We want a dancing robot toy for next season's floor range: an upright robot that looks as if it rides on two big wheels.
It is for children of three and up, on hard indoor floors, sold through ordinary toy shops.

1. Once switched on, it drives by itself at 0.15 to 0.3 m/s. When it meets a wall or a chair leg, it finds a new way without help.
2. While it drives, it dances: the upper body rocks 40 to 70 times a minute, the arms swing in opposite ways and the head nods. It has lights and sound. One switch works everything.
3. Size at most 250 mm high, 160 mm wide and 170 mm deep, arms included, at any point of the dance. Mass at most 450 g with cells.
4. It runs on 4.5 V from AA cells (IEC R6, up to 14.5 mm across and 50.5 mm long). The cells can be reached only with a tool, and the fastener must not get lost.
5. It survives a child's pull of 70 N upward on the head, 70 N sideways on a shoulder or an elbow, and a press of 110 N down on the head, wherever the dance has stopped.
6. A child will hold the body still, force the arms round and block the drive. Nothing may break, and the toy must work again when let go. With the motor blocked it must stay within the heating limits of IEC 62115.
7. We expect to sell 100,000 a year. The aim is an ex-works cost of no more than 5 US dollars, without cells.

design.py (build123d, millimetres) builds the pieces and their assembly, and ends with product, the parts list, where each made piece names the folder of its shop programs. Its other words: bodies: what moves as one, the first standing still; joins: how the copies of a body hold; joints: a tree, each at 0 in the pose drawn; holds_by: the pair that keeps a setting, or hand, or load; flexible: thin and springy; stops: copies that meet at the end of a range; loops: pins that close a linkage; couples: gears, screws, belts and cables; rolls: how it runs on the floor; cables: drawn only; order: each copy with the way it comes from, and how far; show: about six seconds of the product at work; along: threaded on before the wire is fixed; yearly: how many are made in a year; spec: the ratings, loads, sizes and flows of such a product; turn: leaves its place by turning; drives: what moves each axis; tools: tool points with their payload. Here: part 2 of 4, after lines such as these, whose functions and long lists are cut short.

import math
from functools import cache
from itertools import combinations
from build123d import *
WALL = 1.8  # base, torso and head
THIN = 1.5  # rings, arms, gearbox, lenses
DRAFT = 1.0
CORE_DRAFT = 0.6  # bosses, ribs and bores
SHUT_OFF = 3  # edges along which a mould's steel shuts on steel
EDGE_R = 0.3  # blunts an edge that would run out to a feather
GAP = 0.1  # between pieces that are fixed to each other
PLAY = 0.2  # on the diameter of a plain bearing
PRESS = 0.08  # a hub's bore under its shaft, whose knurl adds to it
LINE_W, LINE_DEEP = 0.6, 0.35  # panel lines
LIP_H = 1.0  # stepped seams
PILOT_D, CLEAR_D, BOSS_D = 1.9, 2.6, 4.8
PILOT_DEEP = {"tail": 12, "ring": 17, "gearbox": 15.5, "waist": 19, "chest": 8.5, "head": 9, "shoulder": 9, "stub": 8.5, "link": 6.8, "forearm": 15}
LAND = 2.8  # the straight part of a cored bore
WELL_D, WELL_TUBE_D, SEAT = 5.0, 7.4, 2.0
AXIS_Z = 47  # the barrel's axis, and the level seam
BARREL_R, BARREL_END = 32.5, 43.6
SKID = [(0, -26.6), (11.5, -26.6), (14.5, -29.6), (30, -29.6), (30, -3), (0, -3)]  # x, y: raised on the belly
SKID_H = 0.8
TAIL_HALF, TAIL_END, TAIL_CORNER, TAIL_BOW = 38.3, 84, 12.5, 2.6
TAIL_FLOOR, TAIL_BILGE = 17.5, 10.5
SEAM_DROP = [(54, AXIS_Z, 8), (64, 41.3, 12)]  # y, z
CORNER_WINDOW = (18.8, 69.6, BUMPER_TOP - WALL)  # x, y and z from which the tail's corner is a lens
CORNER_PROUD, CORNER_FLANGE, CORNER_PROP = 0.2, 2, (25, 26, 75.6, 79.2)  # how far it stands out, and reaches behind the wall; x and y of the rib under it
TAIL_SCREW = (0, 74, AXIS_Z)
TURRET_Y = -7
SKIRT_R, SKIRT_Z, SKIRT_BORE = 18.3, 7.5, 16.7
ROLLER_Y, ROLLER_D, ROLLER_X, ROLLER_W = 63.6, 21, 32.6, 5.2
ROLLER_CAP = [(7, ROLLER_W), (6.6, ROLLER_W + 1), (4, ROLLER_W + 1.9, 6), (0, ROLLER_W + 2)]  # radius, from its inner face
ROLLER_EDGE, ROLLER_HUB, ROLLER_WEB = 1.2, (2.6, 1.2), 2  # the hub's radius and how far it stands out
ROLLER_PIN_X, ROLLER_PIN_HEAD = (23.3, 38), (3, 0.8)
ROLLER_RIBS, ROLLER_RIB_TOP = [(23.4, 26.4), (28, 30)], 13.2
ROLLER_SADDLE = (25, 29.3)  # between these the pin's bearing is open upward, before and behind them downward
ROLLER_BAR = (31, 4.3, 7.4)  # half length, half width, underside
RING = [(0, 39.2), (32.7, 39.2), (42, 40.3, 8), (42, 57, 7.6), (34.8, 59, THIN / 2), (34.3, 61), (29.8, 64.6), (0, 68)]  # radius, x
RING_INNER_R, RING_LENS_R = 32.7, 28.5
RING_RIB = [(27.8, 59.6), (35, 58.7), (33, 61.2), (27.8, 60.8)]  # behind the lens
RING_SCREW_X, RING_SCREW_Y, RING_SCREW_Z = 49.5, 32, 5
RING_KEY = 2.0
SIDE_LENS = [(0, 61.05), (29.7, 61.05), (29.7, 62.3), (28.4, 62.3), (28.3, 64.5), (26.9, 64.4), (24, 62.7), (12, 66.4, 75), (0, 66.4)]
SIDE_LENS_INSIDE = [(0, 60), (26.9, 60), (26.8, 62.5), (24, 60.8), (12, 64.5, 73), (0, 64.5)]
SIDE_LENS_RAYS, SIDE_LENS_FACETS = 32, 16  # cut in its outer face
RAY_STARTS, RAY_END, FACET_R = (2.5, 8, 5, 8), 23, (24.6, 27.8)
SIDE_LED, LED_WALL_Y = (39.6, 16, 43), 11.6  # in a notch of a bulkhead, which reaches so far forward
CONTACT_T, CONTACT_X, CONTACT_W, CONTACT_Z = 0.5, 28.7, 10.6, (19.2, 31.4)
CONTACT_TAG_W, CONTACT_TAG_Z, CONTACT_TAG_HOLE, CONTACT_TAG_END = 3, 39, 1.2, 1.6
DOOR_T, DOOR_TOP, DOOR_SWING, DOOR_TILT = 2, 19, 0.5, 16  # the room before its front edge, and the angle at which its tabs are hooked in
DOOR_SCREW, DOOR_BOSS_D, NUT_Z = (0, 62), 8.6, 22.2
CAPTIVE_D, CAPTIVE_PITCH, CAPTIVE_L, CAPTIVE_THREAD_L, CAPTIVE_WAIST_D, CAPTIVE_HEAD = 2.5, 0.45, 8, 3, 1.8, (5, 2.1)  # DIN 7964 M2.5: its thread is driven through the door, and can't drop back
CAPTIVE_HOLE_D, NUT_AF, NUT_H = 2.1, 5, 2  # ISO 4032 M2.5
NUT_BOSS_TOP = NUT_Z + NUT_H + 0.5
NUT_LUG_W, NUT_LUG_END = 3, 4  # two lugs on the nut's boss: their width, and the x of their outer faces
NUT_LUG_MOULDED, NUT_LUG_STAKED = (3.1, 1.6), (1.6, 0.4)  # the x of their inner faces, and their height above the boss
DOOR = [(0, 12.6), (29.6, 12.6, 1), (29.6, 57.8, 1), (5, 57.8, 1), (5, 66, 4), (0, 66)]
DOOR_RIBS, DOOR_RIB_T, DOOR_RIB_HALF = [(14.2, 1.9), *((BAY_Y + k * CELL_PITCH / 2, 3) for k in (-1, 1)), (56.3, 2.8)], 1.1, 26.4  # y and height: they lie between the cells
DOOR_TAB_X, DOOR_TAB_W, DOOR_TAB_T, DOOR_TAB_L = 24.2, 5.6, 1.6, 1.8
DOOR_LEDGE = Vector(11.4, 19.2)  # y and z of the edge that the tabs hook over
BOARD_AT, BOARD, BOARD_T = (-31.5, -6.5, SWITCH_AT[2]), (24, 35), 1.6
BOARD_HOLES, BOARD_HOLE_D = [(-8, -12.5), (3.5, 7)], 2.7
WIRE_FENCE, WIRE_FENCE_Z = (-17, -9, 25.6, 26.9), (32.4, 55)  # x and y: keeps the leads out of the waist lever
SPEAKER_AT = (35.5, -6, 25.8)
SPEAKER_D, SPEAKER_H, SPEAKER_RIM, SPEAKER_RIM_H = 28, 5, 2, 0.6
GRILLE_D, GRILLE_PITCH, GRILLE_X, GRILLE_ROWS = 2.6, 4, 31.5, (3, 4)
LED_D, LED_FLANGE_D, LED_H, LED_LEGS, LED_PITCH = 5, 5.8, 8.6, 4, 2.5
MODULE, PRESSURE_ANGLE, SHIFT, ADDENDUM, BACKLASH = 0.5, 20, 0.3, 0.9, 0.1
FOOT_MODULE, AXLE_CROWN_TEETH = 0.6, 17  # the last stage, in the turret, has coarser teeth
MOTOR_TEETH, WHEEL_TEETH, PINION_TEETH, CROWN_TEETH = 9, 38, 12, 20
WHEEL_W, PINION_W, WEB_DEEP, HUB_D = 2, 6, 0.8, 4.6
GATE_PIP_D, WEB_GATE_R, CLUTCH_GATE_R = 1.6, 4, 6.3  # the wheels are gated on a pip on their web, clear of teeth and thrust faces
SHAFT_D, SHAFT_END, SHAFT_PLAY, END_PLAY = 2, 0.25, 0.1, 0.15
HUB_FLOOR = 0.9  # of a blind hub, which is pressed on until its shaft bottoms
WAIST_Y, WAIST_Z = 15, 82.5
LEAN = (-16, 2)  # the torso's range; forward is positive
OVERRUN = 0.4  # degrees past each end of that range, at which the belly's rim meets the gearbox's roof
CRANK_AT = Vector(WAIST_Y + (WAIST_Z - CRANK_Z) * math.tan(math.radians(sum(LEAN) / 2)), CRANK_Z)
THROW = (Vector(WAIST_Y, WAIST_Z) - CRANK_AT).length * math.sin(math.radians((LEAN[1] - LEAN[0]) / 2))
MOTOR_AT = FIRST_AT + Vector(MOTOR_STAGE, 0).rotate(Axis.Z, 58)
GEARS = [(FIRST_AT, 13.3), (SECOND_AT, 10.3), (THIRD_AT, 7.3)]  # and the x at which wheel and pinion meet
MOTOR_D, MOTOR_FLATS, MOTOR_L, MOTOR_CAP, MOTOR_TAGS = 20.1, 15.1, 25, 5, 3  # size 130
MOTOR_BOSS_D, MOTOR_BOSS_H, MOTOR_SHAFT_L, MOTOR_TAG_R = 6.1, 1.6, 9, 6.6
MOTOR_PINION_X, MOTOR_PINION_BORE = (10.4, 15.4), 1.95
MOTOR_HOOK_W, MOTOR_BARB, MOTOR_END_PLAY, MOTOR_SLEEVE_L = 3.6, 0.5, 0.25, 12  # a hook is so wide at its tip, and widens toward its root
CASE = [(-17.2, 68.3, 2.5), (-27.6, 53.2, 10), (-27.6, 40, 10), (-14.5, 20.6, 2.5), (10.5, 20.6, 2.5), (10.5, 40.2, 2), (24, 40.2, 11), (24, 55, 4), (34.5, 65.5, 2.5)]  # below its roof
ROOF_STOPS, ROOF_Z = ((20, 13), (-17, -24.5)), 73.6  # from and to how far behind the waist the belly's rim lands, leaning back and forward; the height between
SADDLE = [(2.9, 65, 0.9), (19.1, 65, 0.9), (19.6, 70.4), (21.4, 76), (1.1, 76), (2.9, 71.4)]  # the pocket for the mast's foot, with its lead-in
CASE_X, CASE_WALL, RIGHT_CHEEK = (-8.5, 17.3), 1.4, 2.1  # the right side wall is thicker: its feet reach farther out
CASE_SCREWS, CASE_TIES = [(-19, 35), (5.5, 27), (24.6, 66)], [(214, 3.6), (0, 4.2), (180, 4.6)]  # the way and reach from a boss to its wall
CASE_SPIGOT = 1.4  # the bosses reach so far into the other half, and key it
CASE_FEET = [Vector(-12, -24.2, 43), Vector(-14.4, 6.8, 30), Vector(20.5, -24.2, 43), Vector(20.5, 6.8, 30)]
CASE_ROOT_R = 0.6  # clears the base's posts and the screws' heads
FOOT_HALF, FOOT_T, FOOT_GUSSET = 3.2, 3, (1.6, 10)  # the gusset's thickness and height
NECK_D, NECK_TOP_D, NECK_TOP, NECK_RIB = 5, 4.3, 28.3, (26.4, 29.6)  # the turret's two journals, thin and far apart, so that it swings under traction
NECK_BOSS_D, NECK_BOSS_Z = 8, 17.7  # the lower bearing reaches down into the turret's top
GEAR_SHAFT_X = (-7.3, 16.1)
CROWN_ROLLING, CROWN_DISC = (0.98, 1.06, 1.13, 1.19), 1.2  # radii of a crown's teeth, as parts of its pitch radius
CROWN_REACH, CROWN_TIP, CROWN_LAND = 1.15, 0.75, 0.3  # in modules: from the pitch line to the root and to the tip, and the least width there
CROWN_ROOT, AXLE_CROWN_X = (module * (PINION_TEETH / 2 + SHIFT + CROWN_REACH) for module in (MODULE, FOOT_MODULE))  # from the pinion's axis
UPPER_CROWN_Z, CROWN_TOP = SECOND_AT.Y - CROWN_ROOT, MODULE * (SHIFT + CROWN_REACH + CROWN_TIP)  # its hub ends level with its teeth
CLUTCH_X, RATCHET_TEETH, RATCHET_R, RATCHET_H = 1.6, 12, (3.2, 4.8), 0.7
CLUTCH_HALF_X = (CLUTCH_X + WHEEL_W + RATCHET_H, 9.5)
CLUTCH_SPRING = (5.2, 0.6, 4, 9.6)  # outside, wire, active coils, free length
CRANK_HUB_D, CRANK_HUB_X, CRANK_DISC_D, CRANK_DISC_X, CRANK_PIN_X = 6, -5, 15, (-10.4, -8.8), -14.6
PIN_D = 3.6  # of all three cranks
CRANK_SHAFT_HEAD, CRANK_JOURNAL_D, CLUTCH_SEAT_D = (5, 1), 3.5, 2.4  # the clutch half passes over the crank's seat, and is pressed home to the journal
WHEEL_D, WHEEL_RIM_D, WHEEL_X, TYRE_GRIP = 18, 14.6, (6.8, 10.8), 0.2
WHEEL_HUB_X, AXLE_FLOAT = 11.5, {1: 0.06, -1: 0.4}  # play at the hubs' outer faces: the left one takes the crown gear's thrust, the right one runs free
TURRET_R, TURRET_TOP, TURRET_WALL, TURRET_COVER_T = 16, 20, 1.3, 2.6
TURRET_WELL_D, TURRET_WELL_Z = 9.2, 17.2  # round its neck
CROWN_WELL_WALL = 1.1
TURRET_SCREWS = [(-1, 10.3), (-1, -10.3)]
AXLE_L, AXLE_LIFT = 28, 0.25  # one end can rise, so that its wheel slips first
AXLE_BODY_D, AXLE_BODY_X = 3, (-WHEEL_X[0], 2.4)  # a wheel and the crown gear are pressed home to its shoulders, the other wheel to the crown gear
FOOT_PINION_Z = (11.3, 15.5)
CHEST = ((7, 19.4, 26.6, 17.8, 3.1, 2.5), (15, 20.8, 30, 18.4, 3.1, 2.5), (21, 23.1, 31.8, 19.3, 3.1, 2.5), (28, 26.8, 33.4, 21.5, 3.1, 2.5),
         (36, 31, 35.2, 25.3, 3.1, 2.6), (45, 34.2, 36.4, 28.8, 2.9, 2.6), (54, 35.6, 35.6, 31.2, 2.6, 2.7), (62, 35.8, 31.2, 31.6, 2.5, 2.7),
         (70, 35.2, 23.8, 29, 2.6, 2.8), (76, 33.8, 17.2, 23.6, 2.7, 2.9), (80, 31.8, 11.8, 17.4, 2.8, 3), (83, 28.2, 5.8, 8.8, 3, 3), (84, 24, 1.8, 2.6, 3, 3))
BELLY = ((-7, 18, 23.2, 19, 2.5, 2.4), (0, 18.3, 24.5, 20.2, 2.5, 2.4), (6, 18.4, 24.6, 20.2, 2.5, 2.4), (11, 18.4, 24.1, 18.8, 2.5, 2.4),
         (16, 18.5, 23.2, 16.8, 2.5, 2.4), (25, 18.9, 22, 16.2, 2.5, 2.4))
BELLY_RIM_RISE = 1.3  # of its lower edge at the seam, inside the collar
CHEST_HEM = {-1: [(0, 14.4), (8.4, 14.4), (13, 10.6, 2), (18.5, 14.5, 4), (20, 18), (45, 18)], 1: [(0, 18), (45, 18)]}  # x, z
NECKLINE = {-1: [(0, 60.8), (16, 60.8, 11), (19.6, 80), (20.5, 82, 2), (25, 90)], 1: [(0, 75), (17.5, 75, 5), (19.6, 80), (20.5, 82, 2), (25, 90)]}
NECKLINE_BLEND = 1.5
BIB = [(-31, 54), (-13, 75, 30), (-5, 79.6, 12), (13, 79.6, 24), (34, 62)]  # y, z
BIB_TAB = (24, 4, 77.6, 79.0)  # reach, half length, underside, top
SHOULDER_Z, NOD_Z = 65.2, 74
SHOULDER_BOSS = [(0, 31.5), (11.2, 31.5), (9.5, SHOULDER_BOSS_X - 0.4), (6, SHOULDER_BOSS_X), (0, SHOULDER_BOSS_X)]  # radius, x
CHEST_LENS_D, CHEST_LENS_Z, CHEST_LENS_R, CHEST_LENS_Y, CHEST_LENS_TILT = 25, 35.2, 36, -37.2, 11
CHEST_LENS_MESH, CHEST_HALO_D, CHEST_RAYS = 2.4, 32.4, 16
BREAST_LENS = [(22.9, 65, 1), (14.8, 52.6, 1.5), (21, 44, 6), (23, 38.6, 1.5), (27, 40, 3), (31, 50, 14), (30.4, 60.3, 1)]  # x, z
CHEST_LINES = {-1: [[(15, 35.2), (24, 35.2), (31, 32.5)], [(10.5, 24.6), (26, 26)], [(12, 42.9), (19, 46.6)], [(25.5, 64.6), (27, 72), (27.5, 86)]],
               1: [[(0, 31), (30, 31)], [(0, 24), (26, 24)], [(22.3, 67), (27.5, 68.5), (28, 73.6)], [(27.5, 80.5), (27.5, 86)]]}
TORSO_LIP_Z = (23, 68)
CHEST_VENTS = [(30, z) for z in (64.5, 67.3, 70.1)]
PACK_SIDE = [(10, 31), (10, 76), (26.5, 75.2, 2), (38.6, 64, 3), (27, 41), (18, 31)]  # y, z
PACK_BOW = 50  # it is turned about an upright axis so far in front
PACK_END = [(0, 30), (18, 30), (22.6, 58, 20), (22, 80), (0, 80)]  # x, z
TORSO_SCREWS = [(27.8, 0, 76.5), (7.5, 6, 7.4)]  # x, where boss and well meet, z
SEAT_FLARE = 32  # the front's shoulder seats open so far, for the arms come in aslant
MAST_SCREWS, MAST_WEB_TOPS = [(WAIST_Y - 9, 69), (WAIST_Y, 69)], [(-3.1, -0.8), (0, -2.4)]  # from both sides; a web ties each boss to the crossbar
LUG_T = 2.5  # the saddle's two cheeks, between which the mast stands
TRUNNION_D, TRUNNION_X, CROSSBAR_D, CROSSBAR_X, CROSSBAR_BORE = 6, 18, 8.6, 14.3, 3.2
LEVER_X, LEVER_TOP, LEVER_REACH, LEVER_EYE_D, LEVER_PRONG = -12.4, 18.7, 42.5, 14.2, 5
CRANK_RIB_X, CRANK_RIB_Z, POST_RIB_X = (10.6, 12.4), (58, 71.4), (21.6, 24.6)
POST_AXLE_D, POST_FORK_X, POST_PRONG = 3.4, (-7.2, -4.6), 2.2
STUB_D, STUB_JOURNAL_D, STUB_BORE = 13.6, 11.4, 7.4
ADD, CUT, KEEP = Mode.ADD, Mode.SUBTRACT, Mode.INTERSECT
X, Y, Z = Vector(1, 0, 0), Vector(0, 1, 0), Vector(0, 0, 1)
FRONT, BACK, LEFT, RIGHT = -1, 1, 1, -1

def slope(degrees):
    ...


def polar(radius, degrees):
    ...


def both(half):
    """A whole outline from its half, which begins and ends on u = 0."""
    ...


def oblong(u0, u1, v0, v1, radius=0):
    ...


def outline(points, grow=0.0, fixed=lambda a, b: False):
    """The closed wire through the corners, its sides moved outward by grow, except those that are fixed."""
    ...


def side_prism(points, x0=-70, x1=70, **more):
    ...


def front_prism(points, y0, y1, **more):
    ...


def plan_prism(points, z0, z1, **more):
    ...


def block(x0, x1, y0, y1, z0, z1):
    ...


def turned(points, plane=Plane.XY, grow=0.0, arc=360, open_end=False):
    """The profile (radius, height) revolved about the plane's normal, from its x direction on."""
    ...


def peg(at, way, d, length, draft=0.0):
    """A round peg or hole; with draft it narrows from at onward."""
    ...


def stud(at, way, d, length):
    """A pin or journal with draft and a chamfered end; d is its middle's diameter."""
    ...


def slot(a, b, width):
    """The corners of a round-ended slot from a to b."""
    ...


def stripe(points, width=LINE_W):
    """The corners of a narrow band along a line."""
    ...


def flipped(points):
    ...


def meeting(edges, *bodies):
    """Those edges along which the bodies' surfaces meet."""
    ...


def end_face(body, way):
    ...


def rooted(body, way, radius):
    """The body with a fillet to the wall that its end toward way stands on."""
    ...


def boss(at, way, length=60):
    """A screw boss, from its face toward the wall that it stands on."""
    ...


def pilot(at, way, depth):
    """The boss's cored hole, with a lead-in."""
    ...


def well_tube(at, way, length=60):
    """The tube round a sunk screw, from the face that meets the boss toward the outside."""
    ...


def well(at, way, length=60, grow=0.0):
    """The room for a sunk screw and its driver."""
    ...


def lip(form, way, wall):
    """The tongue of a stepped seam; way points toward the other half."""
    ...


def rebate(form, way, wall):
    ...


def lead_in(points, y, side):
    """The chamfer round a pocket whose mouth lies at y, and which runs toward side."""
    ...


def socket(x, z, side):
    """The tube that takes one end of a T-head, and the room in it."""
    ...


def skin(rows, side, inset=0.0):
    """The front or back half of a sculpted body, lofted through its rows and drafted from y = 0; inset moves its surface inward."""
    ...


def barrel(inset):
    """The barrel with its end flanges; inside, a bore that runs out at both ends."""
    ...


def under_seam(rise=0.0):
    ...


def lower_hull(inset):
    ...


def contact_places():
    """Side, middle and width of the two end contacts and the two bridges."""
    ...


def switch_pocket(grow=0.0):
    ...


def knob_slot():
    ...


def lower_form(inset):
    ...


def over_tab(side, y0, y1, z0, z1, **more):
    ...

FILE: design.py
def underside_notches():
    """The notches for the rollers' pins and for the door's tabs."""
    r, z, (ledge, high, _) = (SHAFT_D + SHAFT_PLAY) / 2, ROLLER_D / 2, DOOR_LEDGE
    notch = [(ROLLER_Y - r - GAP, 0), (ROLLER_Y + r + GAP, 0), (ROLLER_Y + r, z + r, r - 0.02), (ROLLER_Y - r, z + r, r - 0.02)]
    spans = ((ROLLER_RIBS[0][0] - PLAY, ROLLER_SADDLE[0]), (ROLLER_SADDLE[1], ROLLER_BAR[0] + 0.5))
    return ([side_prism(notch, side * x0, side * x1) for side in (LEFT, RIGHT) for x0, x1 in spans]
            + [over_tab(side, ledge + PLAY, ledge + 3, TAIL_FLOOR - 2, high + DOOR_TAB_T + 0.5, grow=PLAY, draft=CORE_DRAFT) for side in (LEFT, RIGHT)])


def roller_ribs(side):
    """Two ribs in the tail's trough. With the notches from below they close round a roller's pin, at its head and at the roller."""
    _, wide, floor = ROLLER_BAR
    groove = side_prism(slot((ROLLER_Y, ROLLER_D / 2), (ROLLER_Y, 20), SHAFT_D + SHAFT_PLAY), *(side * x for x in ROLLER_SADDLE))
    return [plan_prism(oblong(side * x0, side * x1, ROLLER_Y - wide + 1, ROLLER_Y + wide - 1), ROLLER_RIB_TOP, floor + 1, draft=-CORE_DRAFT) - groove for x0, x1 in ROLLER_RIBS]


def led_wall(side):
    """The bulkhead that carries a side lamp behind its lens."""
    (x, y, z), wide = SIDE_LED, LED_D + GAP
    wall = plan_prism(oblong(side * (x + 1.25), side * (x + 2.45), LED_WALL_Y, BARREL_R), z + 2, 15, draft=-CORE_DRAFT) & barrel(WALL / 2)
    return wall - side_prism([(y - wide / 2, z - wide / 2, wide / 2 - 0.05), (y + wide / 2, z - wide / 2, wide / 2 - 0.05), (y + wide / 2 + 0.3, z + 3), (y - wide / 2 - 0.3, z + 3)])


def lens_prop(side):
    """The rib that a corner lens stands on."""
    (x0, x1, y0, y1), seam = CORNER_PROP, SEAM_DROP[-1][1]
    rib = plan_prism(oblong(side * x0, side * x1, y0, TAIL_END), CORNER_WINDOW[2] - GAP, TAIL_FLOOR, draft=-CORE_DRAFT)
    return (rib & lower_hull(WALL - 0.4)) - block(-40, 40, y1, 90, seam, 60)


def nut_pocket():
    top, r = NUT_BOSS_TOP, (NUT_AF - PRESS) / 2
    with BuildPart() as pocket:
        for start, end, taper in ((NUT_Z, top, 0), (top - 0.4, top, -35)):
            with BuildSketch(Plane((*DOOR_SCREW, start))):
                RegularPolygon(r, 6, major_radius=False)
            extrude(amount=end - start, taper=taper)
        add(peg((*DOOR_SCREW, DOOR_TOP), Z, CAPTIVE_D + 0.5, NUT_Z - DOOR_TOP))
    return pocket.part


def nut_lugs(staked):
    """They stand beside the pocket as moulded, and are heat-staked over the nut, which the driver then can't push out."""
    (x, y), (inner, high) = DOOR_SCREW, NUT_LUG_STAKED if staked else NUT_LUG_MOULDED
    return [block(x + side * inner, x + side * NUT_LUG_END, y - NUT_LUG_W / 2, y + NUT_LUG_W / 2, NUT_Z + NUT_H, NUT_BOSS_TOP + high) for side in (LEFT, RIGHT)]


def board_screws():
    return [Vector(BOARD_AT) + Vector(hole) for hole in BOARD_HOLES]


def make_lower_base(staked=True):
    posts = board_screws() + CASE_FEET
    speaker, (ledge, high, _) = Vector(SPEAKER_AT), DOOR_LEDGE
    with BuildPart() as base:
        add(lower_form(0))
        add(plan_prism(both(SKID), 36, 10, draft=DRAFT) & (barrel(-SKID_H) - barrel(0.5)) - switch_pocket(0.4) - peg((0, TURRET_Y, 0), Z, 2 * SKIRT_R - 1, 40))
        with BuildPart(mode=CUT):
            add(lower_form(WALL))
            add([boss(at, -Z) for at in posts], mode=CUT)
            add([plan_prism(oblong(x - 0.55, x + 0.55, -BARREL_R, y), z - 1, 20, draft=-CORE_DRAFT) for x, y, z in CASE_FEET if y < TURRET_Y], mode=CUT)  # tie the tall posts to the wall
            add(peg((*DOOR_SCREW, NUT_BOSS_TOP), -Z, DOOR_BOSS_D, 5, -CORE_DRAFT), mode=CUT)
            add([over_tab(side, ledge - DOOR_TAB_L - PLAY, ledge, high, TAIL_FLOOR - 1, grow=GAP) for side in (LEFT, RIGHT)], mode=CUT)  # ledges for the door's tabs
            add(well_tube(TAIL_SCREW, -Z), mode=CUT)
        with BuildPart(mode=CUT):  # all above the seam but the lip and the screw's tube
            add(block(-60, 60, -50, 100, 30, 100))
            add(under_seam(), mode=CUT)
            add(lower_hull(WALL / 2 + GAP) & under_seam(LIP_H) & block(-39.5, 39.5, -50, 100, 30, 60), mode=CUT)
            add(peg(TAIL_SCREW, -Z, WELL_TUBE_D + 1, 8), mode=CUT)
        add(peg(speaker + Z * 1.5, -Z, SPEAKER_D + 2.6, 16, -DRAFT) & barrel(GAP))  # speaker's seat
        add(peg(speaker, Z, SPEAKER_D + 2 * GAP, 3), mode=CUT)
        with BuildPart(mode=CUT) as chamber:
            add(peg(speaker + Z, -Z, SPEAKER_D - 2.6, 16, DRAFT) & barrel(WALL + GAP))
            fillet(meeting(chamber.edges(), end_face(chamber, -Z)), WALL / 2)
        with Locations(Vector(GRILLE_X, SPEAKER_AT[1], 16)), GridLocations(GRILLE_PITCH, GRILLE_PITCH, *GRILLE_ROWS):
            Cylinder(GRILLE_D / 2, 12, mode=CUT)
        add([pilot(at, -Z, at.Z - AXIS_Z + math.sqrt((BARREL_R - WALL) ** 2 - at.Y ** 2) - 0.3) for at in posts], mode=CUT)
        add(nut_pocket(), mode=CUT)
        add(nut_lugs(staked))
        add(well(TAIL_SCREW, -Z), mode=CUT)
        for side in (LEFT, RIGHT):
            add([*roller_ribs(side), led_wall(side), lens_prop(side)])
        add(plan_prism(oblong(*WIRE_FENCE), *WIRE_FENCE_Z[::-1], draft=-CORE_DRAFT))
        add(underside_notches(), mode=CUT)
        add([over_tab(side, ledge - DOOR_TAB_L - GAP, ledge + GAP, high, high + DOOR_TAB_T + 0.5, grow=GAP) for side in (LEFT, RIGHT)], mode=CUT)
        add(knob_slot(), mode=CUT)
        for side, y, width in contact_places():  # T-slots, and a hole for each end contact's tag
            near, far, top, lean = CONTACT_X - GAP / 2, CONTACT_X + CONTACT_T + GAP / 2, CONTACT_Z[1], (CONTACT_Z[1] - 15) * slope(CORE_DRAFT)
            section = [(side * x, z) for x, z in ((near - lean, 15), (far + lean, 15), (far, top), (near, top))]
            add(front_prism(section, y - width / 2 - 2 * GAP, y + width / 2 + 2 * GAP), mode=CUT)
            add(plan_prism(oblong(side * 26, side * (near + 0.3), y - width / 2 + 1.1, y + width / 2 - 1.1), 15, top, draft=CORE_DRAFT), mode=CUT)
            if width == CONTACT_W:
                add(block(side * (far - 1.1), side * far, y - CONTACT_TAG_W / 2 - 0.4, y + CONTACT_TAG_W / 2 + 0.4, top - 1, 40), mode=CUT)
    return base.part


def make_battery_door():
    """Hooked in at its two front corners, and screwed in the middle of its rear edge."""
    (ledge, high, _), edge, half = DOOR_LEDGE, DOOR[0][1], DOOR_RIB_T / 2
    tip, under, over = ledge - DOOR_TAB_L, high + GAP, high + GAP + DOOR_TAB_T
    tab = [(edge + 1.6, DOOR_TOP - 1), (edge + GAP, DOOR_TOP - 1), (ledge + 0.4, under), (tip, under), (tip, over - 0.6), (tip + 0.6, over), (edge + 1.6, over)]
    with BuildPart() as door:
        add(plan_prism(both(DOOR), DOOR_TOP - DOOR_T, DOOR_TOP, draft=DRAFT))
        add([plan_prism(oblong(-DOOR_RIB_HALF, DOOR_RIB_HALF, y - half, y + half), DOOR_TOP + tall, DOOR_TOP, draft=-DRAFT) for y, tall in DOOR_RIBS])
        add([side_prism(tab, x - DOOR_TAB_W / 2, x + DOOR_TAB_W / 2) for x in (DOOR_TAB_X, -DOOR_TAB_X)])
        add(Pos(DOOR_SCREW) * hub_bore(DOOR_TOP - DOOR_T, DOOR_TOP, CAPTIVE_HOLE_D), mode=CUT)
    return door.part


def ring_form(side, inset):
    """The upper or lower half of the left ring's body, about its own axis."""
    return turned(RING, Plane((0, 0, 0), x_dir=Y * side, z_dir=X), -inset, 180)


def ring_screws():
    return [Vector(RING_SCREW_X, y, RING_SCREW_Z) for y in (RING_SCREW_Y, -RING_SCREW_Y)]


def ring_openings():
    """For the barrel and for the lens; at the seam their edges run out aslant."""
    lean = math.radians(SHUT_OFF)
    return [side_prism([(r / math.cos(lean), 0), (0, r / math.sin(lean), r), (-r / math.cos(lean), 0), (0, -r / math.sin(lean), r)], *span)
            for r, span in ((RING_INNER_R, (25, 42)), (RING_LENS_R, (62, 82)))]


def ring_half(side):
    screws = ring_screws()
    with BuildPart() as ring:
        add(ring_form(side, 0))
        with BuildPart(mode=CUT):
            add(ring_form(side, THIN))
            add(turned(RING_RIB, Plane.YZ), mode=CUT)
            fillet([e for e in meeting(edges(), turned(RING_RIB, Plane.YZ), ring_form(side, THIN)) if abs((e @ 0.5).Z) > 1], THIN / 3)
            add([boss(at, Z) if side > 0 else well_tube(at, -Z) for at in screws], mode=CUT)
            if side > 0:
                add(plan_prism(oblong(39, 43.4, -RING_KEY / 2, RING_KEY / 2), RING_INNER_R, 45, draft=-CORE_DRAFT), mode=CUT)  # keys it to the barrel
                add(block(60, 64, -RING_KEY / 2, RING_KEY / 2, RING_LENS_R + 0.2, 45), mode=CUT)  # keys the lens
        if side > 0:
            add(rebate(lambda inset: ring_form(side, inset), -Z, THIN), mode=CUT)
            add([pilot(at, Z, PILOT_DEEP["ring"]) for at in screws], mode=CUT)
        else:
            add(lip(lambda inset: ring_form(side, inset), Z, THIN))
            add([well_tube(at, -Z, RING_SCREW_Z) for at in screws])
            add([well(at, -Z) for at in screws], mode=CUT)
        add(ring_openings(), mode=CUT)
    return ring.part


def make_upper_ring():
    return ring_half(1)


def make_lower_ring():
    return ring_half(-1)


def make_side_lens():
    """About z, which is the ring's axis."""
    with BuildPart() as lens:
        add(turned(SIDE_LENS))
        add(turned(SIDE_LENS_INSIDE), mode=CUT)
        add(block(-RING_KEY / 2 - GAP, RING_KEY / 2 + GAP, RING_LENS_R + GAP, 35, 60, 63), mode=CUT)
        with BuildPart(mode=CUT):  # rays on the dome, facets on the rim
            for k in range(SIDE_LENS_RAYS):
                start = RAY_STARTS[k % len(RAY_STARTS)]
                add(Rot(0, 0, 360 * k / SIDE_LENS_RAYS) * plan_prism([(start, -0.2), (RAY_END, -0.7), (RAY_END, 0.7), (start, 0.2)], 62, 68))
            for k in range(SIDE_LENS_FACETS):
                add(Rot(0, 0, 360 * k / SIDE_LENS_FACETS) * block(*FACET_R, -LINE_W / 2, LINE_W / 2, 62, 68))
            add(turned(SIDE_LENS, grow=-0.3), mode=CUT)
    return lens.part


def make_roller():
    """About z, from its inner face."""
    r, (hub, out), web = ROLLER_D / 2, ROLLER_HUB, ROLLER_W - ROLLER_WEB
    hollow = [(hub, -out), (hub + 0.1, web), (r - ROLLER_WEB - 0.3, web), (r - ROLLER_WEB - 0.2, 0)]
    profile = [(0, -out), *hollow, (r, 0, ROLLER_EDGE), (r, ROLLER_W, ROLLER_EDGE), *ROLLER_CAP]
    with BuildPart() as roller:
        add(turned(profile))
        add(hub_bore(-out, ROLLER_PIN_X[1] - ROLLER_X), mode=CUT)
    return roller.part


def hub_bore(z0, z1, d=SHAFT_D - PRESS):
    """For a knurled shaft, with a lead-in at z0."""
    r, way = d / 2, math.copysign(1, z1 - z0)
    return turned([(0, z0), (r + 0.25, z0), (r, z0 + 0.3 * way), (r, z1), (0, z1)])


def wire_shaft(d, length):
    with BuildPart() as shaft:
        Cylinder(d / 2, length, align=(Align.CENTER, Align.CENTER, Align.MIN))
        chamfer(shaft.edges().filter_by(GeomType.CIRCLE), SHAFT_END)
    return shaft.part


def headed_shaft(head, length):
    """The head bears on z = 0."""
    d, high = head
    with BuildPart() as shaft:
        Cylinder(SHAFT_D / 2, length, align=(Align.CENTER, Align.CENTER, Align.MAX))
        chamfer(shaft.edges().group_by(Axis.Z)[0], SHAFT_END)
        add(turned([(0, 0), (d / 2, 0, 0.2), (d / 2, high, 0.4), (0, high)]))
    return shaft.part


def make_roller_pin():
    return headed_shaft(ROLLER_PIN_HEAD, ROLLER_PIN_X[1] - ROLLER_PIN_X[0])


# ======== Gear train. Crosswise parts are built about z, which is the product's x ========

def half_tooth(teeth, shift, radius, module=MODULE):
    """Half the angle that an involute tooth takes up at this radius."""
    pitch, alpha = module * teeth / 2, math.radians(PRESSURE_ANGLE)
    roll = math.acos(min(pitch * math.cos(alpha) / radius, 1))
    thick = module * (math.pi / 2 + 2 * shift * math.tan(alpha)) - BACKLASH / 2
    return math.degrees(thick / 2 / pitch + math.tan(alpha) - alpha - math.tan(roll) + roll)


@cache
def toothed(teeth, z0, z1, module=MODULE):
    """A spur gear with a tooth on x. Pinions are shifted outward and wheels inward."""
    shift, pitch = SHIFT if teeth < WHEEL_TEETH else -SHIFT, module * teeth / 2
    root, tip = pitch - module * (1.25 - shift), pitch + module * (ADDENDUM + shift)
    foot, edges = max(root, pitch * math.cos(math.radians(PRESSURE_ANGLE))), []
    for k in range(teeth):
        rising, falling, following = [[polar(r, 360 * n / teeth + way * half_tooth(teeth, shift, r, module)) for r in (root, foot, (2 * foot + tip) / 3, tip)]
                                      for n, way in ((k, -1), (k, 1), (k + 1, -1))]
        edges += [Edge.make_three_point_arc(*flank[1:]) for flank in (rising, falling)]
        edges += [Edge.make_line(*flank[:2]) for flank in (rising, falling) if foot > root]
        edges += [Edge.make_line(rising[-1], falling[-1]), Edge.make_line(falling[0], following[0])]
    return Solid.extrude(Face(Wire(edges)).translate(Z * z0), Z * (z1 - z0))


def meshing(at, angle, teeth, other, other_teeth):
    """The angle at which the other gear's teeth lie in this one's gaps."""
    line = math.degrees(math.atan2(other.Y - at.Y, other.X - at.X))
    return line + 180 - (0.5 - (line - angle) * teeth / 360) * 360 / other_teeth


def running_bore(z0, z1, d=SHAFT_D + SHAFT_PLAY, land=8):
    """With a lead-in at z0. A long one bears on a land at z1 only, and has draft before it."""
    way, loose = math.copysign(1, z1 - z0), abs(z1 - z0) - land
    mouth = d / 2 + loose * slope(CORE_DRAFT) * (loose > 1)
    return turned([(0, z0), (mouth + 0.3, z0), (mouth, z0 + 0.3 * way), *([(d / 2, z1 - land * way)] if loose > 1 else []), (d / 2, z1), (0, z1)])


def web_recess(z, way, hub):
    rim_r = MODULE * WHEEL_TEETH / 2 - 2
    return turned([(hub, z), (rim_r, z), (rim_r - 0.2, z + way * WEB_DEEP), (hub + 0.2, z + way * WEB_DEEP)])


def make_compound_gear():
    with BuildPart() as gear:
        add(toothed(WHEEL_TEETH, 0, WHEEL_W))
        add(toothed(PINION_TEETH, -PINION_W, 0))
        add(web_recess(WHEEL_W, -1, HUB_D / 2), mode=CUT)
        add(peg((WEB_GATE_R, 0, WHEEL_W), -Z, GATE_PIP_D, WEB_DEEP, -10))
        add(running_bore(WHEEL_W, -PINION_W), mode=CUT)
    return gear.part


def make_motor_pinion():
    length = MOTOR_PINION_X[1] - MOTOR_PINION_X[0]
    with BuildPart() as pinion:
        add(toothed(MOTOR_TEETH, 0, length))
        add(hub_bore(length, 0, MOTOR_PINION_BORE), mode=CUT)
    return pinion.part

def make_foot_pinion():
    length = FOOT_PINION_Z[1] - FOOT_PINION_Z[0]
    with BuildPart() as pinion:
        add(toothed(PINION_TEETH, 0, length, FOOT_MODULE))
        add(hub_bore(length, HUB_FLOOR), mode=CUT)
    return pinion.part


def crown_tooth_section(teeth, module, part):
    """The rack that the 12-tooth pinion rolls on at this part of a crown gear's pitch radius.
    It is lower inside, where it would undercut the pinion, and outside, where it would come to a point."""
    pitch = module * PINION_TEETH / 2
    radius, rolling, base = part * module * teeth / 2, part * pitch, pitch * math.cos(math.radians(PRESSURE_ANGLE))
    root, flank = pitch + module * (SHIFT + CROWN_REACH), math.tan(math.acos(base / rolling))
    gap = 2 * rolling * math.radians(half_tooth(PINION_TEETH, SHIFT, rolling, module)) + BACKLASH
    half = math.pi * radius / teeth - gap / 2 + flank * (root - rolling)
    high = min(root - pitch + module * CROWN_TIP, root - base ** 2 / rolling, (half - module * CROWN_LAND / 2) / flank)
    return Plane.YZ.offset(radius) * outline(both([(half, 0), (half - flank * high, high)]))


def crown_radius(teeth, module):
    return CROWN_ROLLING[-1] * module * teeth / 2 + 0.15


def crown_gear(teeth, module, behind, before, blind):
    """Its teeth stand on z = 0, with a gap on x; its hub reaches so far behind and before them."""
    outer, r = crown_radius(teeth, module), HUB_D / 2
    tooth = Solid.make_loft([crown_tooth_section(teeth, module, part) for part in CROWN_ROLLING], ruled=True)
    with BuildPart() as crown:
        add(turned([(0, before), (r - 0.35, before), (r - 0.3, 0), (outer, 0), (outer - 0.05, -CROWN_DISC), (r, -CROWN_DISC), (r - 0.1, -behind), (0, -behind)]))
        add([Rot(0, 0, 360 * (k + 0.5) / teeth) * tooth for k in range(teeth)])
        add(hub_bore(-behind, 0) if blind else hub_bore(before, -behind), mode=CUT)
    return crown.part


def make_upper_crown():
    """Its hub stands on the gearbox's rib, toward which the teeth push it: end play can't draw it out of mesh."""
    return crown_gear(CROWN_TEETH, MODULE, UPPER_CROWN_Z - NECK_RIB[1], CROWN_TOP, blind=True)


def make_axle_crown():
    return crown_gear(AXLE_CROWN_TEETH, FOOT_MODULE, WHEEL_X[0] - AXLE_CROWN_X, AXLE_CROWN_X - AXLE_BODY_X[1], blind=False)


def ratchet(z, radii=RATCHET_R, plane=Plane.XY):
    """The face teeth of a slip clutch, standing on z, with a tooth on x."""
    sections = [Plane.YZ.offset(r) * outline(both([(r * slope(180 / RATCHET_TEETH) - 0.17, z), (0.13, z + RATCHET_H)])) for r in radii]
    tooth = Solid.make_loft(sections, ruled=True)
    return [plane * Rot(0, 0, 360 * k / RATCHET_TEETH) * tooth for k in range(RATCHET_TEETH)]


def make_clutch_gear():
    with BuildPart() as gear:
        add(toothed(WHEEL_TEETH, 0, WHEEL_W))
        add([*ratchet(WHEEL_W), peg((CLUTCH_GATE_R, 0, WHEEL_W + RATCHET_H), -Z, GATE_PIP_D, RATCHET_H, -10)])
        add(peg((0, 0, 0), -Z, CLUTCH_SPRING[0] - 2 * CLUTCH_SPRING[1] - PLAY, 2.5, DRAFT))  # centres the spring
        add(web_recess(0, 1, CLUTCH_SPRING[0] / 2 + 0.4), mode=CUT)
        add(running_bore(-2.5, WHEEL_W), mode=CUT)
    return gear.part


def make_clutch_half():
    outer, length = RATCHET_R[1] + 0.3, CLUTCH_HALF_X[1] - CLUTCH_HALF_X[0]
    with BuildPart() as half:
        add(turned([(0, 0), (outer, 0), (outer - 0.05, -1.6), (HUB_D / 2, -1.6), (HUB_D / 2 - 0.1, -length), (0, -length)]))
        add(ratchet(0))
        add(hub_bore(-length, 0, CLUTCH_SEAT_D - PRESS), mode=CUT)
    return half.part


def make_crank():
    outer, inner = CRANK_DISC_X
    with BuildPart() as crank:
        add(peg((0, 0, inner), -Z, CRANK_DISC_D, inner - outer, DRAFT))
        add(stud((0, 0, inner), Z, CRANK_HUB_D, CRANK_HUB_X - inner))
        add(stud((THROW, 0, outer), -Z, PIN_D, outer - CRANK_PIN_X))
        add(hub_bore(CRANK_HUB_X, outer + HUB_FLOOR), mode=CUT)
    return crank.part


def crank_shaft_profile():
    """Radius and height; the head bears on z = 0."""
    (d, high), head = CRANK_SHAFT_HEAD, CASE_X[1] + END_PLAY
    tip, seat, shoulder = (x - head for x in (CRANK_DISC_X[0] + HUB_FLOOR, *CLUTCH_HALF_X))
    r, step, journal = SHAFT_D / 2, CLUTCH_SEAT_D / 2, CRANK_JOURNAL_D / 2
    return [(0, tip), (r - SHAFT_END, tip), (r, tip + SHAFT_END), (r, seat), (step, seat + 0.4), (step, shoulder), (journal, shoulder), (journal, 0),
            (d / 2 - 0.15, 0), (d / 2, 0.15), (d / 2, high - SHAFT_END), (d / 2 - SHAFT_END, high), (0, high)]


def make_crank_shaft():
    with BuildPart() as shaft:
        add(turned(crank_shaft_profile()))
    return shaft.part


def make_gear_shaft():
    return wire_shaft(SHAFT_D, GEAR_SHAFT_X[1] - GEAR_SHAFT_X[0])


def make_upright_shaft():
    return wire_shaft(SHAFT_D, UPPER_CROWN_Z - FOOT_PINION_Z[0] - HUB_FLOOR)


def axle_profile():
    """Radius and height, from the axle's middle."""
    r, body, (near, far), end = SHAFT_D / 2, AXLE_BODY_D / 2, AXLE_BODY_X, AXLE_L / 2
    return [(0, -end), (r - SHAFT_END, -end), (r, SHAFT_END - end), (r, near), (body, near), (body, far), (r, far), (r, end - SHAFT_END), (r - SHAFT_END, end), (0, end)]


def make_wheel_axle():
    with BuildPart() as axle:
        add(turned(axle_profile()))
    return axle.part


def coil(spring, length):
    with BuildPart() as tube:
        with BuildSketch():
            Circle(spring[0] / 2)
            Circle(spring[0] / 2 - spring[1], mode=CUT)
        extrude(amount=length)
    return tube.part


def make_clutch_spring():
    return coil(CLUTCH_SPRING, CLUTCH_X - CRANK_HUB_X)


# ======== Gearbox, in the product's frame, split at x = 0 ========

def on_case(at, x):
    return Vector(x, *tuple(at)[:2])


def belly_rim(y):
    """The height of the belly's lower edge, so far from its seam."""
    return BELLY[0][0] + BELLY_RIM_RISE - abs(y) * slope(SHUT_OFF)


def case_outline():
    """Its roof is the torso's stop both ways, so that a push on the head doesn't load the lever and the crank."""
    back, front = ([Vector(WAIST_Y, WAIST_Z) + Vector(y, belly_rim(y)).rotate(Axis.Z, lean) for y in span]
                   for span, lean in zip(ROOF_STOPS, (LEAN[0] - OVERRUN, LEAN[1] + OVERRUN)))
    return [*CASE, (CASE[-1][0], back[0].Y - 1), *((p.X, p.Y) for p in back), (SADDLE[3][0], ROOF_Z), (SADDLE[4][0], ROOF_Z), *((p.X, p.Y) for p in front)]


def case_bores():
    """The seats that the seam splits, for the turret's neck and the upright shaft."""
    r, top, mid = (NECK_D + PLAY) / 2, (NECK_TOP_D + PLAY) / 2, NECK_RIB[0] - 1
    return [Pos(0, TURRET_Y) * turned([(0, 0), (r, 0), (r, mid), (top, mid), (top, NECK_TOP), (0, NECK_TOP)]), peg((0, TURRET_Y, NECK_TOP), Z, SHAFT_D + SHAFT_PLAY, 3)]


def on_side_wall(body, side):
    """What stands out from a side wall, with a fillet at its root as far as that wall reaches."""
    return rooted(body, -X * side, CASE_ROOT_R) & side_prism(case_outline(), 0, side * 50, draft=CORE_DRAFT)


def case_foot(at):
    """A slotted foot, with a gusset on its side toward the turret."""
    (x, y, z), (thick, high) = at, FOOT_GUSSET
    side, inward = math.copysign(1, x), math.copysign(1, TURRET_Y - y)
    wall, tip, edge, far = CASE_X[side > 0], x + side * 3, y + inward * FOOT_HALF, y + inward * (FOOT_HALF + thick)
    section = [(y - inward * FOOT_HALF, z), (far, z), (far, z + high), (edge, z + high), (edge, z + FOOT_T), (y - inward * FOOT_HALF, z + FOOT_T)]
    with BuildPart() as foot:
        add(side_prism(section, wall, tip, grow=abs(x - wall) * slope(CORE_DRAFT), draft=CORE_DRAFT))
        add(front_prism([(wall + side * 1.3, z + high + 1), (tip, z + FOOT_T + 0.5), (tip, z + high + 1)], y - 10, y + 10), mode=CUT)
        add(plan_prism(slot((x, y), (x + side * 6, y), CLEAR_D), z - 1, z + FOOT_T + 1), mode=CUT)
    return on_side_wall(foot.part, side)


def lug_face(side):
    return CASE_X[side > 0] - side * LUG_T


def saddle(side):
    """The pocket in the roof that finds the mast's foot; its cheek has a lead-in too."""
    face, funnel = lug_face(side), SADDLE[2:]
    wider = abs(face) * slope(CORE_DRAFT)
    with BuildPart() as pocket:
        add(side_prism([*SADDLE[:3], (funnel[0][0], ROOF_Z + 1), (funnel[-1][0], ROOF_Z + 1)], 0, face, grow=wider, draft=CORE_DRAFT))
        fillet(end_face(pocket, X * side).edges(), CASE_WALL / 2)
        add(side_prism(funnel, 0, face, grow=wider, draft=SHUT_OFF))
        add(front_prism([(face - side, ROOF_Z - 2.4), (face + side * 1.6, ROOF_Z + 2), (face - side, ROOF_Z + 2)], SADDLE[0][0], SADDLE[2][0]))
    return pocket.part


def case_half(side):
    way, wall = X * side, CASE_X[1] - CASE_WALL if side > 0 else CASE_X[0] + RIGHT_CHEEK
    ends = [x + side * END_PLAY + (WHEEL_W if side > 0 else -PINION_W) for _, x in GEARS]
    r, floor, blend = NECK_BOSS_D / 2, CASE[3][1] + CASE_WALL / 2, CASE_WALL / 2
    outside = side_prism(case_outline(), 0, CASE_X[side > 0], draft=CORE_DRAFT)
    with BuildPart() as half:
        add(outside)
        with BuildPart(mode=CUT) as room:
            add(side_prism(case_outline(), 0, wall, grow=-CASE_WALL, draft=CORE_DRAFT))
            fillet(end_face(room, way).edges(), blend)
            add(rooted(side_prism(SADDLE, 0, wall, grow=CASE_WALL + GAP, draft=-CORE_DRAFT), way, blend), mode=CUT)
        add(rooted(side_prism(oblong(TURRET_Y - 5.2, TURRET_Y + 5.2, *NECK_RIB), 0, wall, grow=-HUB_D / 2 * slope(CORE_DRAFT), draft=-CORE_DRAFT), way, blend))
        add(turned([(0, NECK_BOSS_Z), (r - 0.3, NECK_BOSS_Z + 0.1), (r, NECK_BOSS_Z + 0.4), (r, floor), (0, floor)], Plane((0, TURRET_Y, 0), x_dir=Y * -side), arc=180))
        add([rooted(peg(on_case(at, end), way, HUB_D, abs(wall - end), -CORE_DRAFT), way, min(blend, abs(wall - end) / 2)) for (at, _), end in zip(GEARS, ends)])
        add([rooted((boss if side > 0 else well_tube)(on_case(at, 0), way, abs(wall)), way, blend) & outside for at in CASE_SCREWS])
        for at, (turn, reach) in zip(CASE_SCREWS, CASE_TIES):  # they are tied to the wall
            add(side_prism(stripe([at, Vector(at) + polar(reach, turn)], BOSS_D - 1 if side > 0 else WELL_TUBE_D - 2), 0, wall, draft=-CORE_DRAFT))
        add([case_foot(at) for at in CASE_FEET if at.X * side > 0])
        add([saddle(side), *(peg(on_case(at, lug_face(side)), way, CLEAR_D, LUG_T) for at in MAST_SCREWS)], mode=CUT)
        add(case_bores(), mode=CUT)
        add([Plane.YZ * Pos(at) * running_bore(end, GEAR_SHAFT_X[side > 0] + side * GAP, land=SHAFT_D) for (at, _), end in zip(GEARS, ends)], mode=CUT)
    return half.part


def motor_sleeve(grow, draft):
    """The can's section, from the side wall outward."""
    place, r = Plane.YZ * Pos(MOTOR_AT.X, MOTOR_AT.Y, CASE_X[1]), MOTOR_D / 2 + grow
    return place * (peg((0, 0, 0), Z, 2 * r, MOTOR_SLEEVE_L, draft) & plan_prism(oblong(-r, r, -MOTOR_FLATS / 2, MOTOR_FLATS / 2), 0, MOTOR_SLEEVE_L, grow=grow, draft=draft))


def motor_hook(way):
    """One of the two arms that rise from the sleeve and snap behind the motor, and the window under its barb."""
    face, r, (y, z, _), half = CASE_X[1], MOTOR_D / 2 + GAP / 2, MOTOR_AT, MOTOR_HOOK_W / 2
    back, tip = face + MOTOR_L + MOTOR_END_PLAY, MOTOR_D / 2 - 0.5 - MOTOR_BARB
    profile = [(face, tip), (back + 0.8, tip), (back + 2.8, r), (back + 2.8, r + 1.3), (face, r + 1.8)]
    wedge = side_prism(oblong(y + way * (r - 2.4), y + way * 20, z - half, z + half), back + 3, face - 2 * CASE_WALL, draft=-SHUT_OFF)
    hook = plan_prism([(x, y + way * v) for x, v in profile], 40, 70) & wedge
    window = peg((back, y, z), -X, 2 * r + GAP, back - face + 2 * CASE_WALL, -CORE_DRAFT) & wedge
    return hook, window


def make_left_gearbox():
    face, hooks, end = CASE_X[1], [motor_hook(way) for way in (FRONT, BACK)], CLUTCH_HALF_X[1] + 2 * END_PLAY
    with BuildPart() as case:
        add(case_half(LEFT))
        add(rooted(peg(on_case(CRANK_AT, end), X, CRANK_JOURNAL_D + 2.6, face - CASE_WALL - end, -CORE_DRAFT), X, CASE_WALL / 2))
        add(Plane.YZ * Pos(CRANK_AT) * running_bore(face, end, CRANK_JOURNAL_D + SHAFT_PLAY, LAND), mode=CUT)
        add([stud(on_case(at, 0), -X, BOSS_D - PLAY, CASE_SPIGOT) for at in CASE_SCREWS])
        add([pilot(on_case(at, -CASE_SPIGOT), X, PILOT_DEEP["gearbox"]) for at in CASE_SCREWS], mode=CUT)
        add(peg(on_case(MOTOR_AT, face), -X, MOTOR_BOSS_D + GAP, CASE_WALL), mode=CUT)
        add(on_side_wall(motor_sleeve(THIN + PLAY, DRAFT), LEFT))  # carries the can, and keeps it from turning
        add([on_side_wall(hook, LEFT) for hook, _ in hooks])
        add([motor_sleeve(GAP / 2, -CORE_DRAFT), *(window for _, window in hooks)], mode=CUT)
    return case.part


def make_right_gearbox():
    with BuildPart() as case:
        add(case_half(RIGHT))
        add(stud(on_case(CRANK_AT, CASE_X[0] + RIGHT_CHEEK), X, CRANK_HUB_D + 2.6, 1))
        add(Plane.YZ * Pos(CRANK_AT) * running_bore(CASE_X[0], CRANK_HUB_X, CRANK_HUB_D + PLAY), mode=CUT)
        add([peg(on_case(at, 0), -X, BOSS_D - GAP, CASE_SPIGOT) for at in CASE_SCREWS], mode=CUT)
        add([well(on_case(at, -CASE_SPIGOT), -X) for at in CASE_SCREWS], mode=CUT)
    return case.part


# ======== Turret, about its upright axis; the floor is z = 0 ========

def axle_groove(lift=0.0):
    """The axle's ends run free: the wheels' hubs place it."""
    wide, z, end = SHAFT_D + SHAFT_PLAY, WHEEL_D / 2, AXLE_L / 2 + 0.4
    groove = [peg((-end, 0, z), X, wide, 2 * end)]
    return groove + [side_prism(slot((0, z), (0, z + lift), wide), 0, -end)] if lift else groove + [peg((-WHEEL_X[0], 0, z), X, AXLE_BODY_D + 2 * PLAY, WHEEL_X[0] + 3)]


def turret_form(inset):
    high = TURRET_TOP - WHEEL_D / 2
    return turned([(0, 0), (TURRET_R, 0), (TURRET_R - high * slope(CORE_DRAFT), high, 1.5 * TURRET_WALL), (0, high)], Plane.XY.offset(WHEEL_D / 2), -inset, open_end=True)


def turret_well(grow=0.0):
    r = TURRET_WELL_D / 2
    return turned([(0, 0), (r, 0, TURRET_WALL / 2), (r + 6 * slope(DRAFT), 6), (0, 6)], Plane.XY.offset(TURRET_WELL_Z), grow)


def make_turret():
    z, ceiling, r, top = WHEEL_D / 2, TURRET_TOP - TURRET_WALL, NECK_D / 2, NECK_TOP_D / 2
    neck = [(0, TURRET_WELL_Z), (r, TURRET_WELL_Z), (r, TURRET_WELL_Z + LAND), (top + 0.05, TURRET_WELL_Z + LAND + 1), (top, NECK_TOP - LAND), (top, NECK_TOP - 0.3), (top - 0.3, NECK_TOP), (0, NECK_TOP)]
    with BuildPart() as turret:
        add(turret_form(0))
        with BuildPart(mode=CUT):
            add(turret_form(TURRET_WALL))
            add(turret_well(TURRET_WALL), mode=CUT)
            fillet(edges(Select.LAST).group_by(Axis.Z)[-1], TURRET_WALL / 2)
            add([plan_prism(oblong(side * (WHEEL_HUB_X + AXLE_FLOAT[side]), side * 16, -2.2, 2.2), z, ceiling, draft=-CORE_DRAFT) for side in (LEFT, RIGHT)], mode=CUT)  # the axle's bearings
            add([boss((x, y, z), Z) for x, y in TURRET_SCREWS], mode=CUT)
        add(turret_well(), mode=CUT)
        add(turned(neck))
        add(running_bore(NECK_TOP, TURRET_WELL_Z - TURRET_WALL, land=LAND), mode=CUT)  # it bears next to the foot pinion
        add([pilot((x, y, z), Z, ceiling - z) for x, y in TURRET_SCREWS], mode=CUT)
        add(axle_groove(AXLE_LIFT), mode=CUT)
    return turret.part


def crown_well(inset):
    """The cover's bulge under the crown gear."""
    z = WHEEL_D / 2
    room = plan_prism(oblong(1 + inset, WHEEL_X[0] - 0.4 + inset, -9, 9), z, 0, draft=DRAFT)
    return room & peg((0, 0, z), X, 2 * (crown_radius(AXLE_CROWN_TEETH, FOOT_MODULE) + CROWN_WELL_WALL + 0.3 - inset), 10)


def wheel_windows():
    half = WHEEL_D / 2 + 0.4
    return [plan_prism(oblong(side * (WHEEL_X[0] - 0.4), side * (WHEEL_HUB_X + AXLE_FLOAT[side] + 0.15), -half, half, 0.6), 0, 10) for side in (LEFT, RIGHT)]


def make_turret_cover():
    z = WHEEL_D / 2
    with BuildPart() as cover:
        add(peg((0, 0, z), -Z, 2 * TURRET_R, TURRET_COVER_T, DRAFT))
        add(crown_well(0))
        add(crown_well(CROWN_WELL_WALL), mode=CUT)
        add(wheel_windows(), mode=CUT)
        add(axle_groove(), mode=CUT)
        add([peg((x, y, 0), Z, CLEAR_D, 10) for x, y in TURRET_SCREWS], mode=CUT)
    return cover.part


def wheel_tread(grow=0.0):
    """The rim's profile, with the bead that keeps the tyre on."""
    r, half = WHEEL_RIM_D / 2 + grow, (WHEEL_X[1] - WHEEL_X[0]) / 2
    return [(r, -half), (r, -0.9), (r + 0.4, -0.4), (r + 0.4, 0.4), (r, 0.9), (r, half)]


def make_drive_wheel():
    (r, _), (_, half) = wheel_tread()[0], wheel_tread()[-1]
    with BuildPart() as wheel:
        add(turned([(0, -half), *wheel_tread(), (0, half)]))
        add([turned([(HUB_D / 2, s * half), (r - 1.2, s * half), (r - 1.3, s * 0.7), (HUB_D / 2 + 0.1, s * 0.7)]) for s in (1, -1)], mode=CUT)
        add(peg((0, 0, half), Z, HUB_D - 0.8, WHEEL_HUB_X - WHEEL_X[1], DRAFT))
        add(hub_bore(-half, half + WHEEL_HUB_X - WHEEL_X[1]), mode=CUT)
    return wheel.part


def make_tyre():
    half = wheel_tread()[-1][1]
    with BuildPart() as tyre:
        add(turned([*wheel_tread(-TYRE_GRIP), (WHEEL_D / 2, half, 0.7), (WHEEL_D / 2, -half, 0.7)]))
    return tyre.part


# ======== Torso ========

def over_hem(side, rise):
    hem = CHEST_HEM[side]
    return front_prism(both([*hem, (hem[-1][0], 100), (0, 100)]), -side, side * 45, grow=-rise, draft=2)


def neckline(side, grow=0.0):
    line = NECKLINE[side]
    return front_prism(both([*line, (0, line[-1][1])]), -side * 2, side * 45, grow=grow, draft=-DRAFT)


def under_bib(inset):
    return side_prism([*BIB, (BIB[-1][0], 40), (BIB[0][0], 40)], -30, 30, grow=-inset)


def pack_face(inset):
    return turned([(y + PACK_BOW, *rest) for y, *rest in PACK_SIDE], Plane((0, -PACK_BOW, 0), x_dir=Y.rotate(Axis.Z, -30)), -inset, 60)


def pack_sides(inset):
    return front_prism(both(PACK_END), 14, 45, grow=1.3 - inset, draft=5)


@cache
def pack(inset):
    return pack_face(inset) & pack_sides(inset)


@cache
def torso_form(side, inset):
    with BuildPart() as form:
        add(skin(CHEST, side, inset))
        add(over_hem(side, inset), mode=KEEP)
        add(skin(BELLY, side, inset))
        if side == BACK:
            add(pack(inset))
    return form.part


def torso_screws():
    return [Vector(side * x, y, z) for x, y, z in TORSO_SCREWS for side in (LEFT, RIGHT)]


def torso_bores(side):
    """The seats that the seam splits: shoulders and waist."""
    r = (STUB_JOURNAL_D + PLAY) / 2
    apex = r / math.sin(math.radians(SEAT_FLARE))
    half = (apex + 2 * LIP_H) * slope(SEAT_FLARE)
    flared = [(-apex, SHOULDER_Z, r), (2 * LIP_H, SHOULDER_Z - half), (2 * LIP_H, SHOULDER_Z + half)]
    shoulders = [side_prism(flared, s * 30, s * 60) if side == FRONT else peg((s * 30, 0, SHOULDER_Z), X * s, 2 * r, 30) for s in (LEFT, RIGHT)]
    return shoulders + [peg((s * 14, 0, 0), X * s, TRUNNION_D + PLAY, 30) for s in (LEFT, RIGHT)]


def under_belly(side):
    return side_prism([(-side, belly_rim(0) + slope(SHUT_OFF)), (side * 60, belly_rim(60)), (side * 60, -30), (-side, -30)])


def torso_shell(side):
    """What the front and the back have in common."""
    tube, room = socket(LEVER_X, LEVER_TOP, side)
    way = Y * side
    with BuildPart() as shell:
        add(torso_form(side, 0))
        add([turned(SHOULDER_BOSS, Plane((0, 0, SHOULDER_Z), x_dir=Z * side * -s, z_dir=X * s), arc=180) for s in (LEFT, RIGHT)])
        with BuildPart(mode=CUT):
            add(torso_form(side, WALL))
            add(neckline(side, THIN) - under_bib(0), mode=CUT)  # the neckline's wall turns down to the bib
            add(tube - room, mode=CUT)
            add([(boss if side == FRONT else well_tube)(at, way) for at in torso_screws()], mode=CUT)
            for s in (LEFT, RIGHT):  # pads round the waist's bores, and ribs that hold the bib and the head post
                add(front_prism(oblong(s * (CROSSBAR_X + PLAY), s * 25, -20, TRUNNION_D / 2 + 1.6), -side, side * 30, draft=-CORE_DRAFT), mode=CUT)
                add(front_prism(oblong(s * POST_RIB_X[0], s * POST_RIB_X[1], NOD_Z - 3.4, 90), -side, side * 40, draft=-CORE_DRAFT), mode=CUT)
        if side == FRONT:
            add(lip(lambda inset: torso_form(side, inset), -way, WALL) & block(-40, 40, -2, 2, *TORSO_LIP_Z))
        else:
            add(rebate(lambda inset: torso_form(side, inset), -way, WALL) & block(-40, 40, -2, 2, TORSO_LIP_Z[0] - PLAY, TORSO_LIP_Z[1] + PLAY), mode=CUT)
        add(neckline(side) - under_bib(1), mode=CUT)
        fillet([e for e in meeting(shell.edges(), neckline(side), torso_form(side, 0)) if (e @ 0.5).Y * side > GAP], NECKLINE_BLEND)
        add([*torso_bores(side), under_belly(side)], mode=CUT)
        add(peg((-POST_RIB_X[1] + 0.6, 0, NOD_Z), X, POST_AXLE_D + PLAY, 2 * POST_RIB_X[1] - 1.2), mode=CUT)
        reach, half, low, high = BIB_TAB
        add([block(-reach - GAP, reach + GAP, -half - GAP, half + GAP, low - GAP, high + GAP), lead_in(oblong(0.4 - reach, reach - 0.4, low, high), 0, side)], mode=CUT)
    return shell.part


def chest_lines(side):
    lines = CHEST_LINES[side]
    whole = [flipped(line[:0:-1]) + line[1:] for line in lines if not line[0][0]]
    return [front_prism(stripe(line), side * 0.8, side * 45) for line in whole + [l for line in lines if line[0][0] for l in (line, flipped(line))]]


def lens_windows(grow=0.0):
    return [peg((0, -10, CHEST_LENS_Z), -Y, CHEST_LENS_D + 0.9 + 2 * grow, 35, DRAFT),
            *(front_prism(o, -10, -45, grow=grow + 0.3, draft=DRAFT) for o in (BREAST_LENS, flipped(BREAST_LENS)))]


def make_torso_front():
    centre, (round_one, *breasts) = Pos(0, 0, CHEST_LENS_Z), lens_windows(GAP)
    with BuildPart() as front:
        add(torso_shell(FRONT))
        add(breasts, mode=CUT)
        fillet([e for window in breasts for e in meeting(front.edges(), window, skin(CHEST, FRONT, 0))], EDGE_R)
        add([boss(at, -Y, at.Y) for at in torso_screws() if at.Y])
        add([pilot(at, -Y, PILOT_DEEP["waist" if at.Y else "chest"]) for at in torso_screws()], mode=CUT)
        with BuildPart(mode=CUT):  # panel lines
            add(chest_lines(FRONT))
            add(skin(CHEST, FRONT, LINE_DEEP), mode=CUT)
        with BuildPart(mode=CUT):  # vents
            add([front_prism(slot((s * (x - 0.9), z), (s * (x + 0.9), z + 1.3), 1), -5, -45) for x, z in CHEST_VENTS for s in (LEFT, RIGHT)])
            add(skin(CHEST, FRONT, 0.85), mode=CUT)
        add(peg((0, -20, CHEST_LENS_Z), -Y, CHEST_HALO_D, 25) - skin(CHEST, FRONT, 0.5), mode=CUT)
        with BuildPart(mode=CUT):  # rays round the lens
            add([centre * Rot(0, 360 * k / CHEST_RAYS, 0) * block(12, CHEST_HALO_D / 2 - 0.3, -45, -20, -LINE_W / 2, LINE_W / 2) for k in range(CHEST_RAYS)])
            add(skin(CHEST, FRONT, 0.85), mode=CUT)
        add(round_one, mode=CUT)
    return front.part
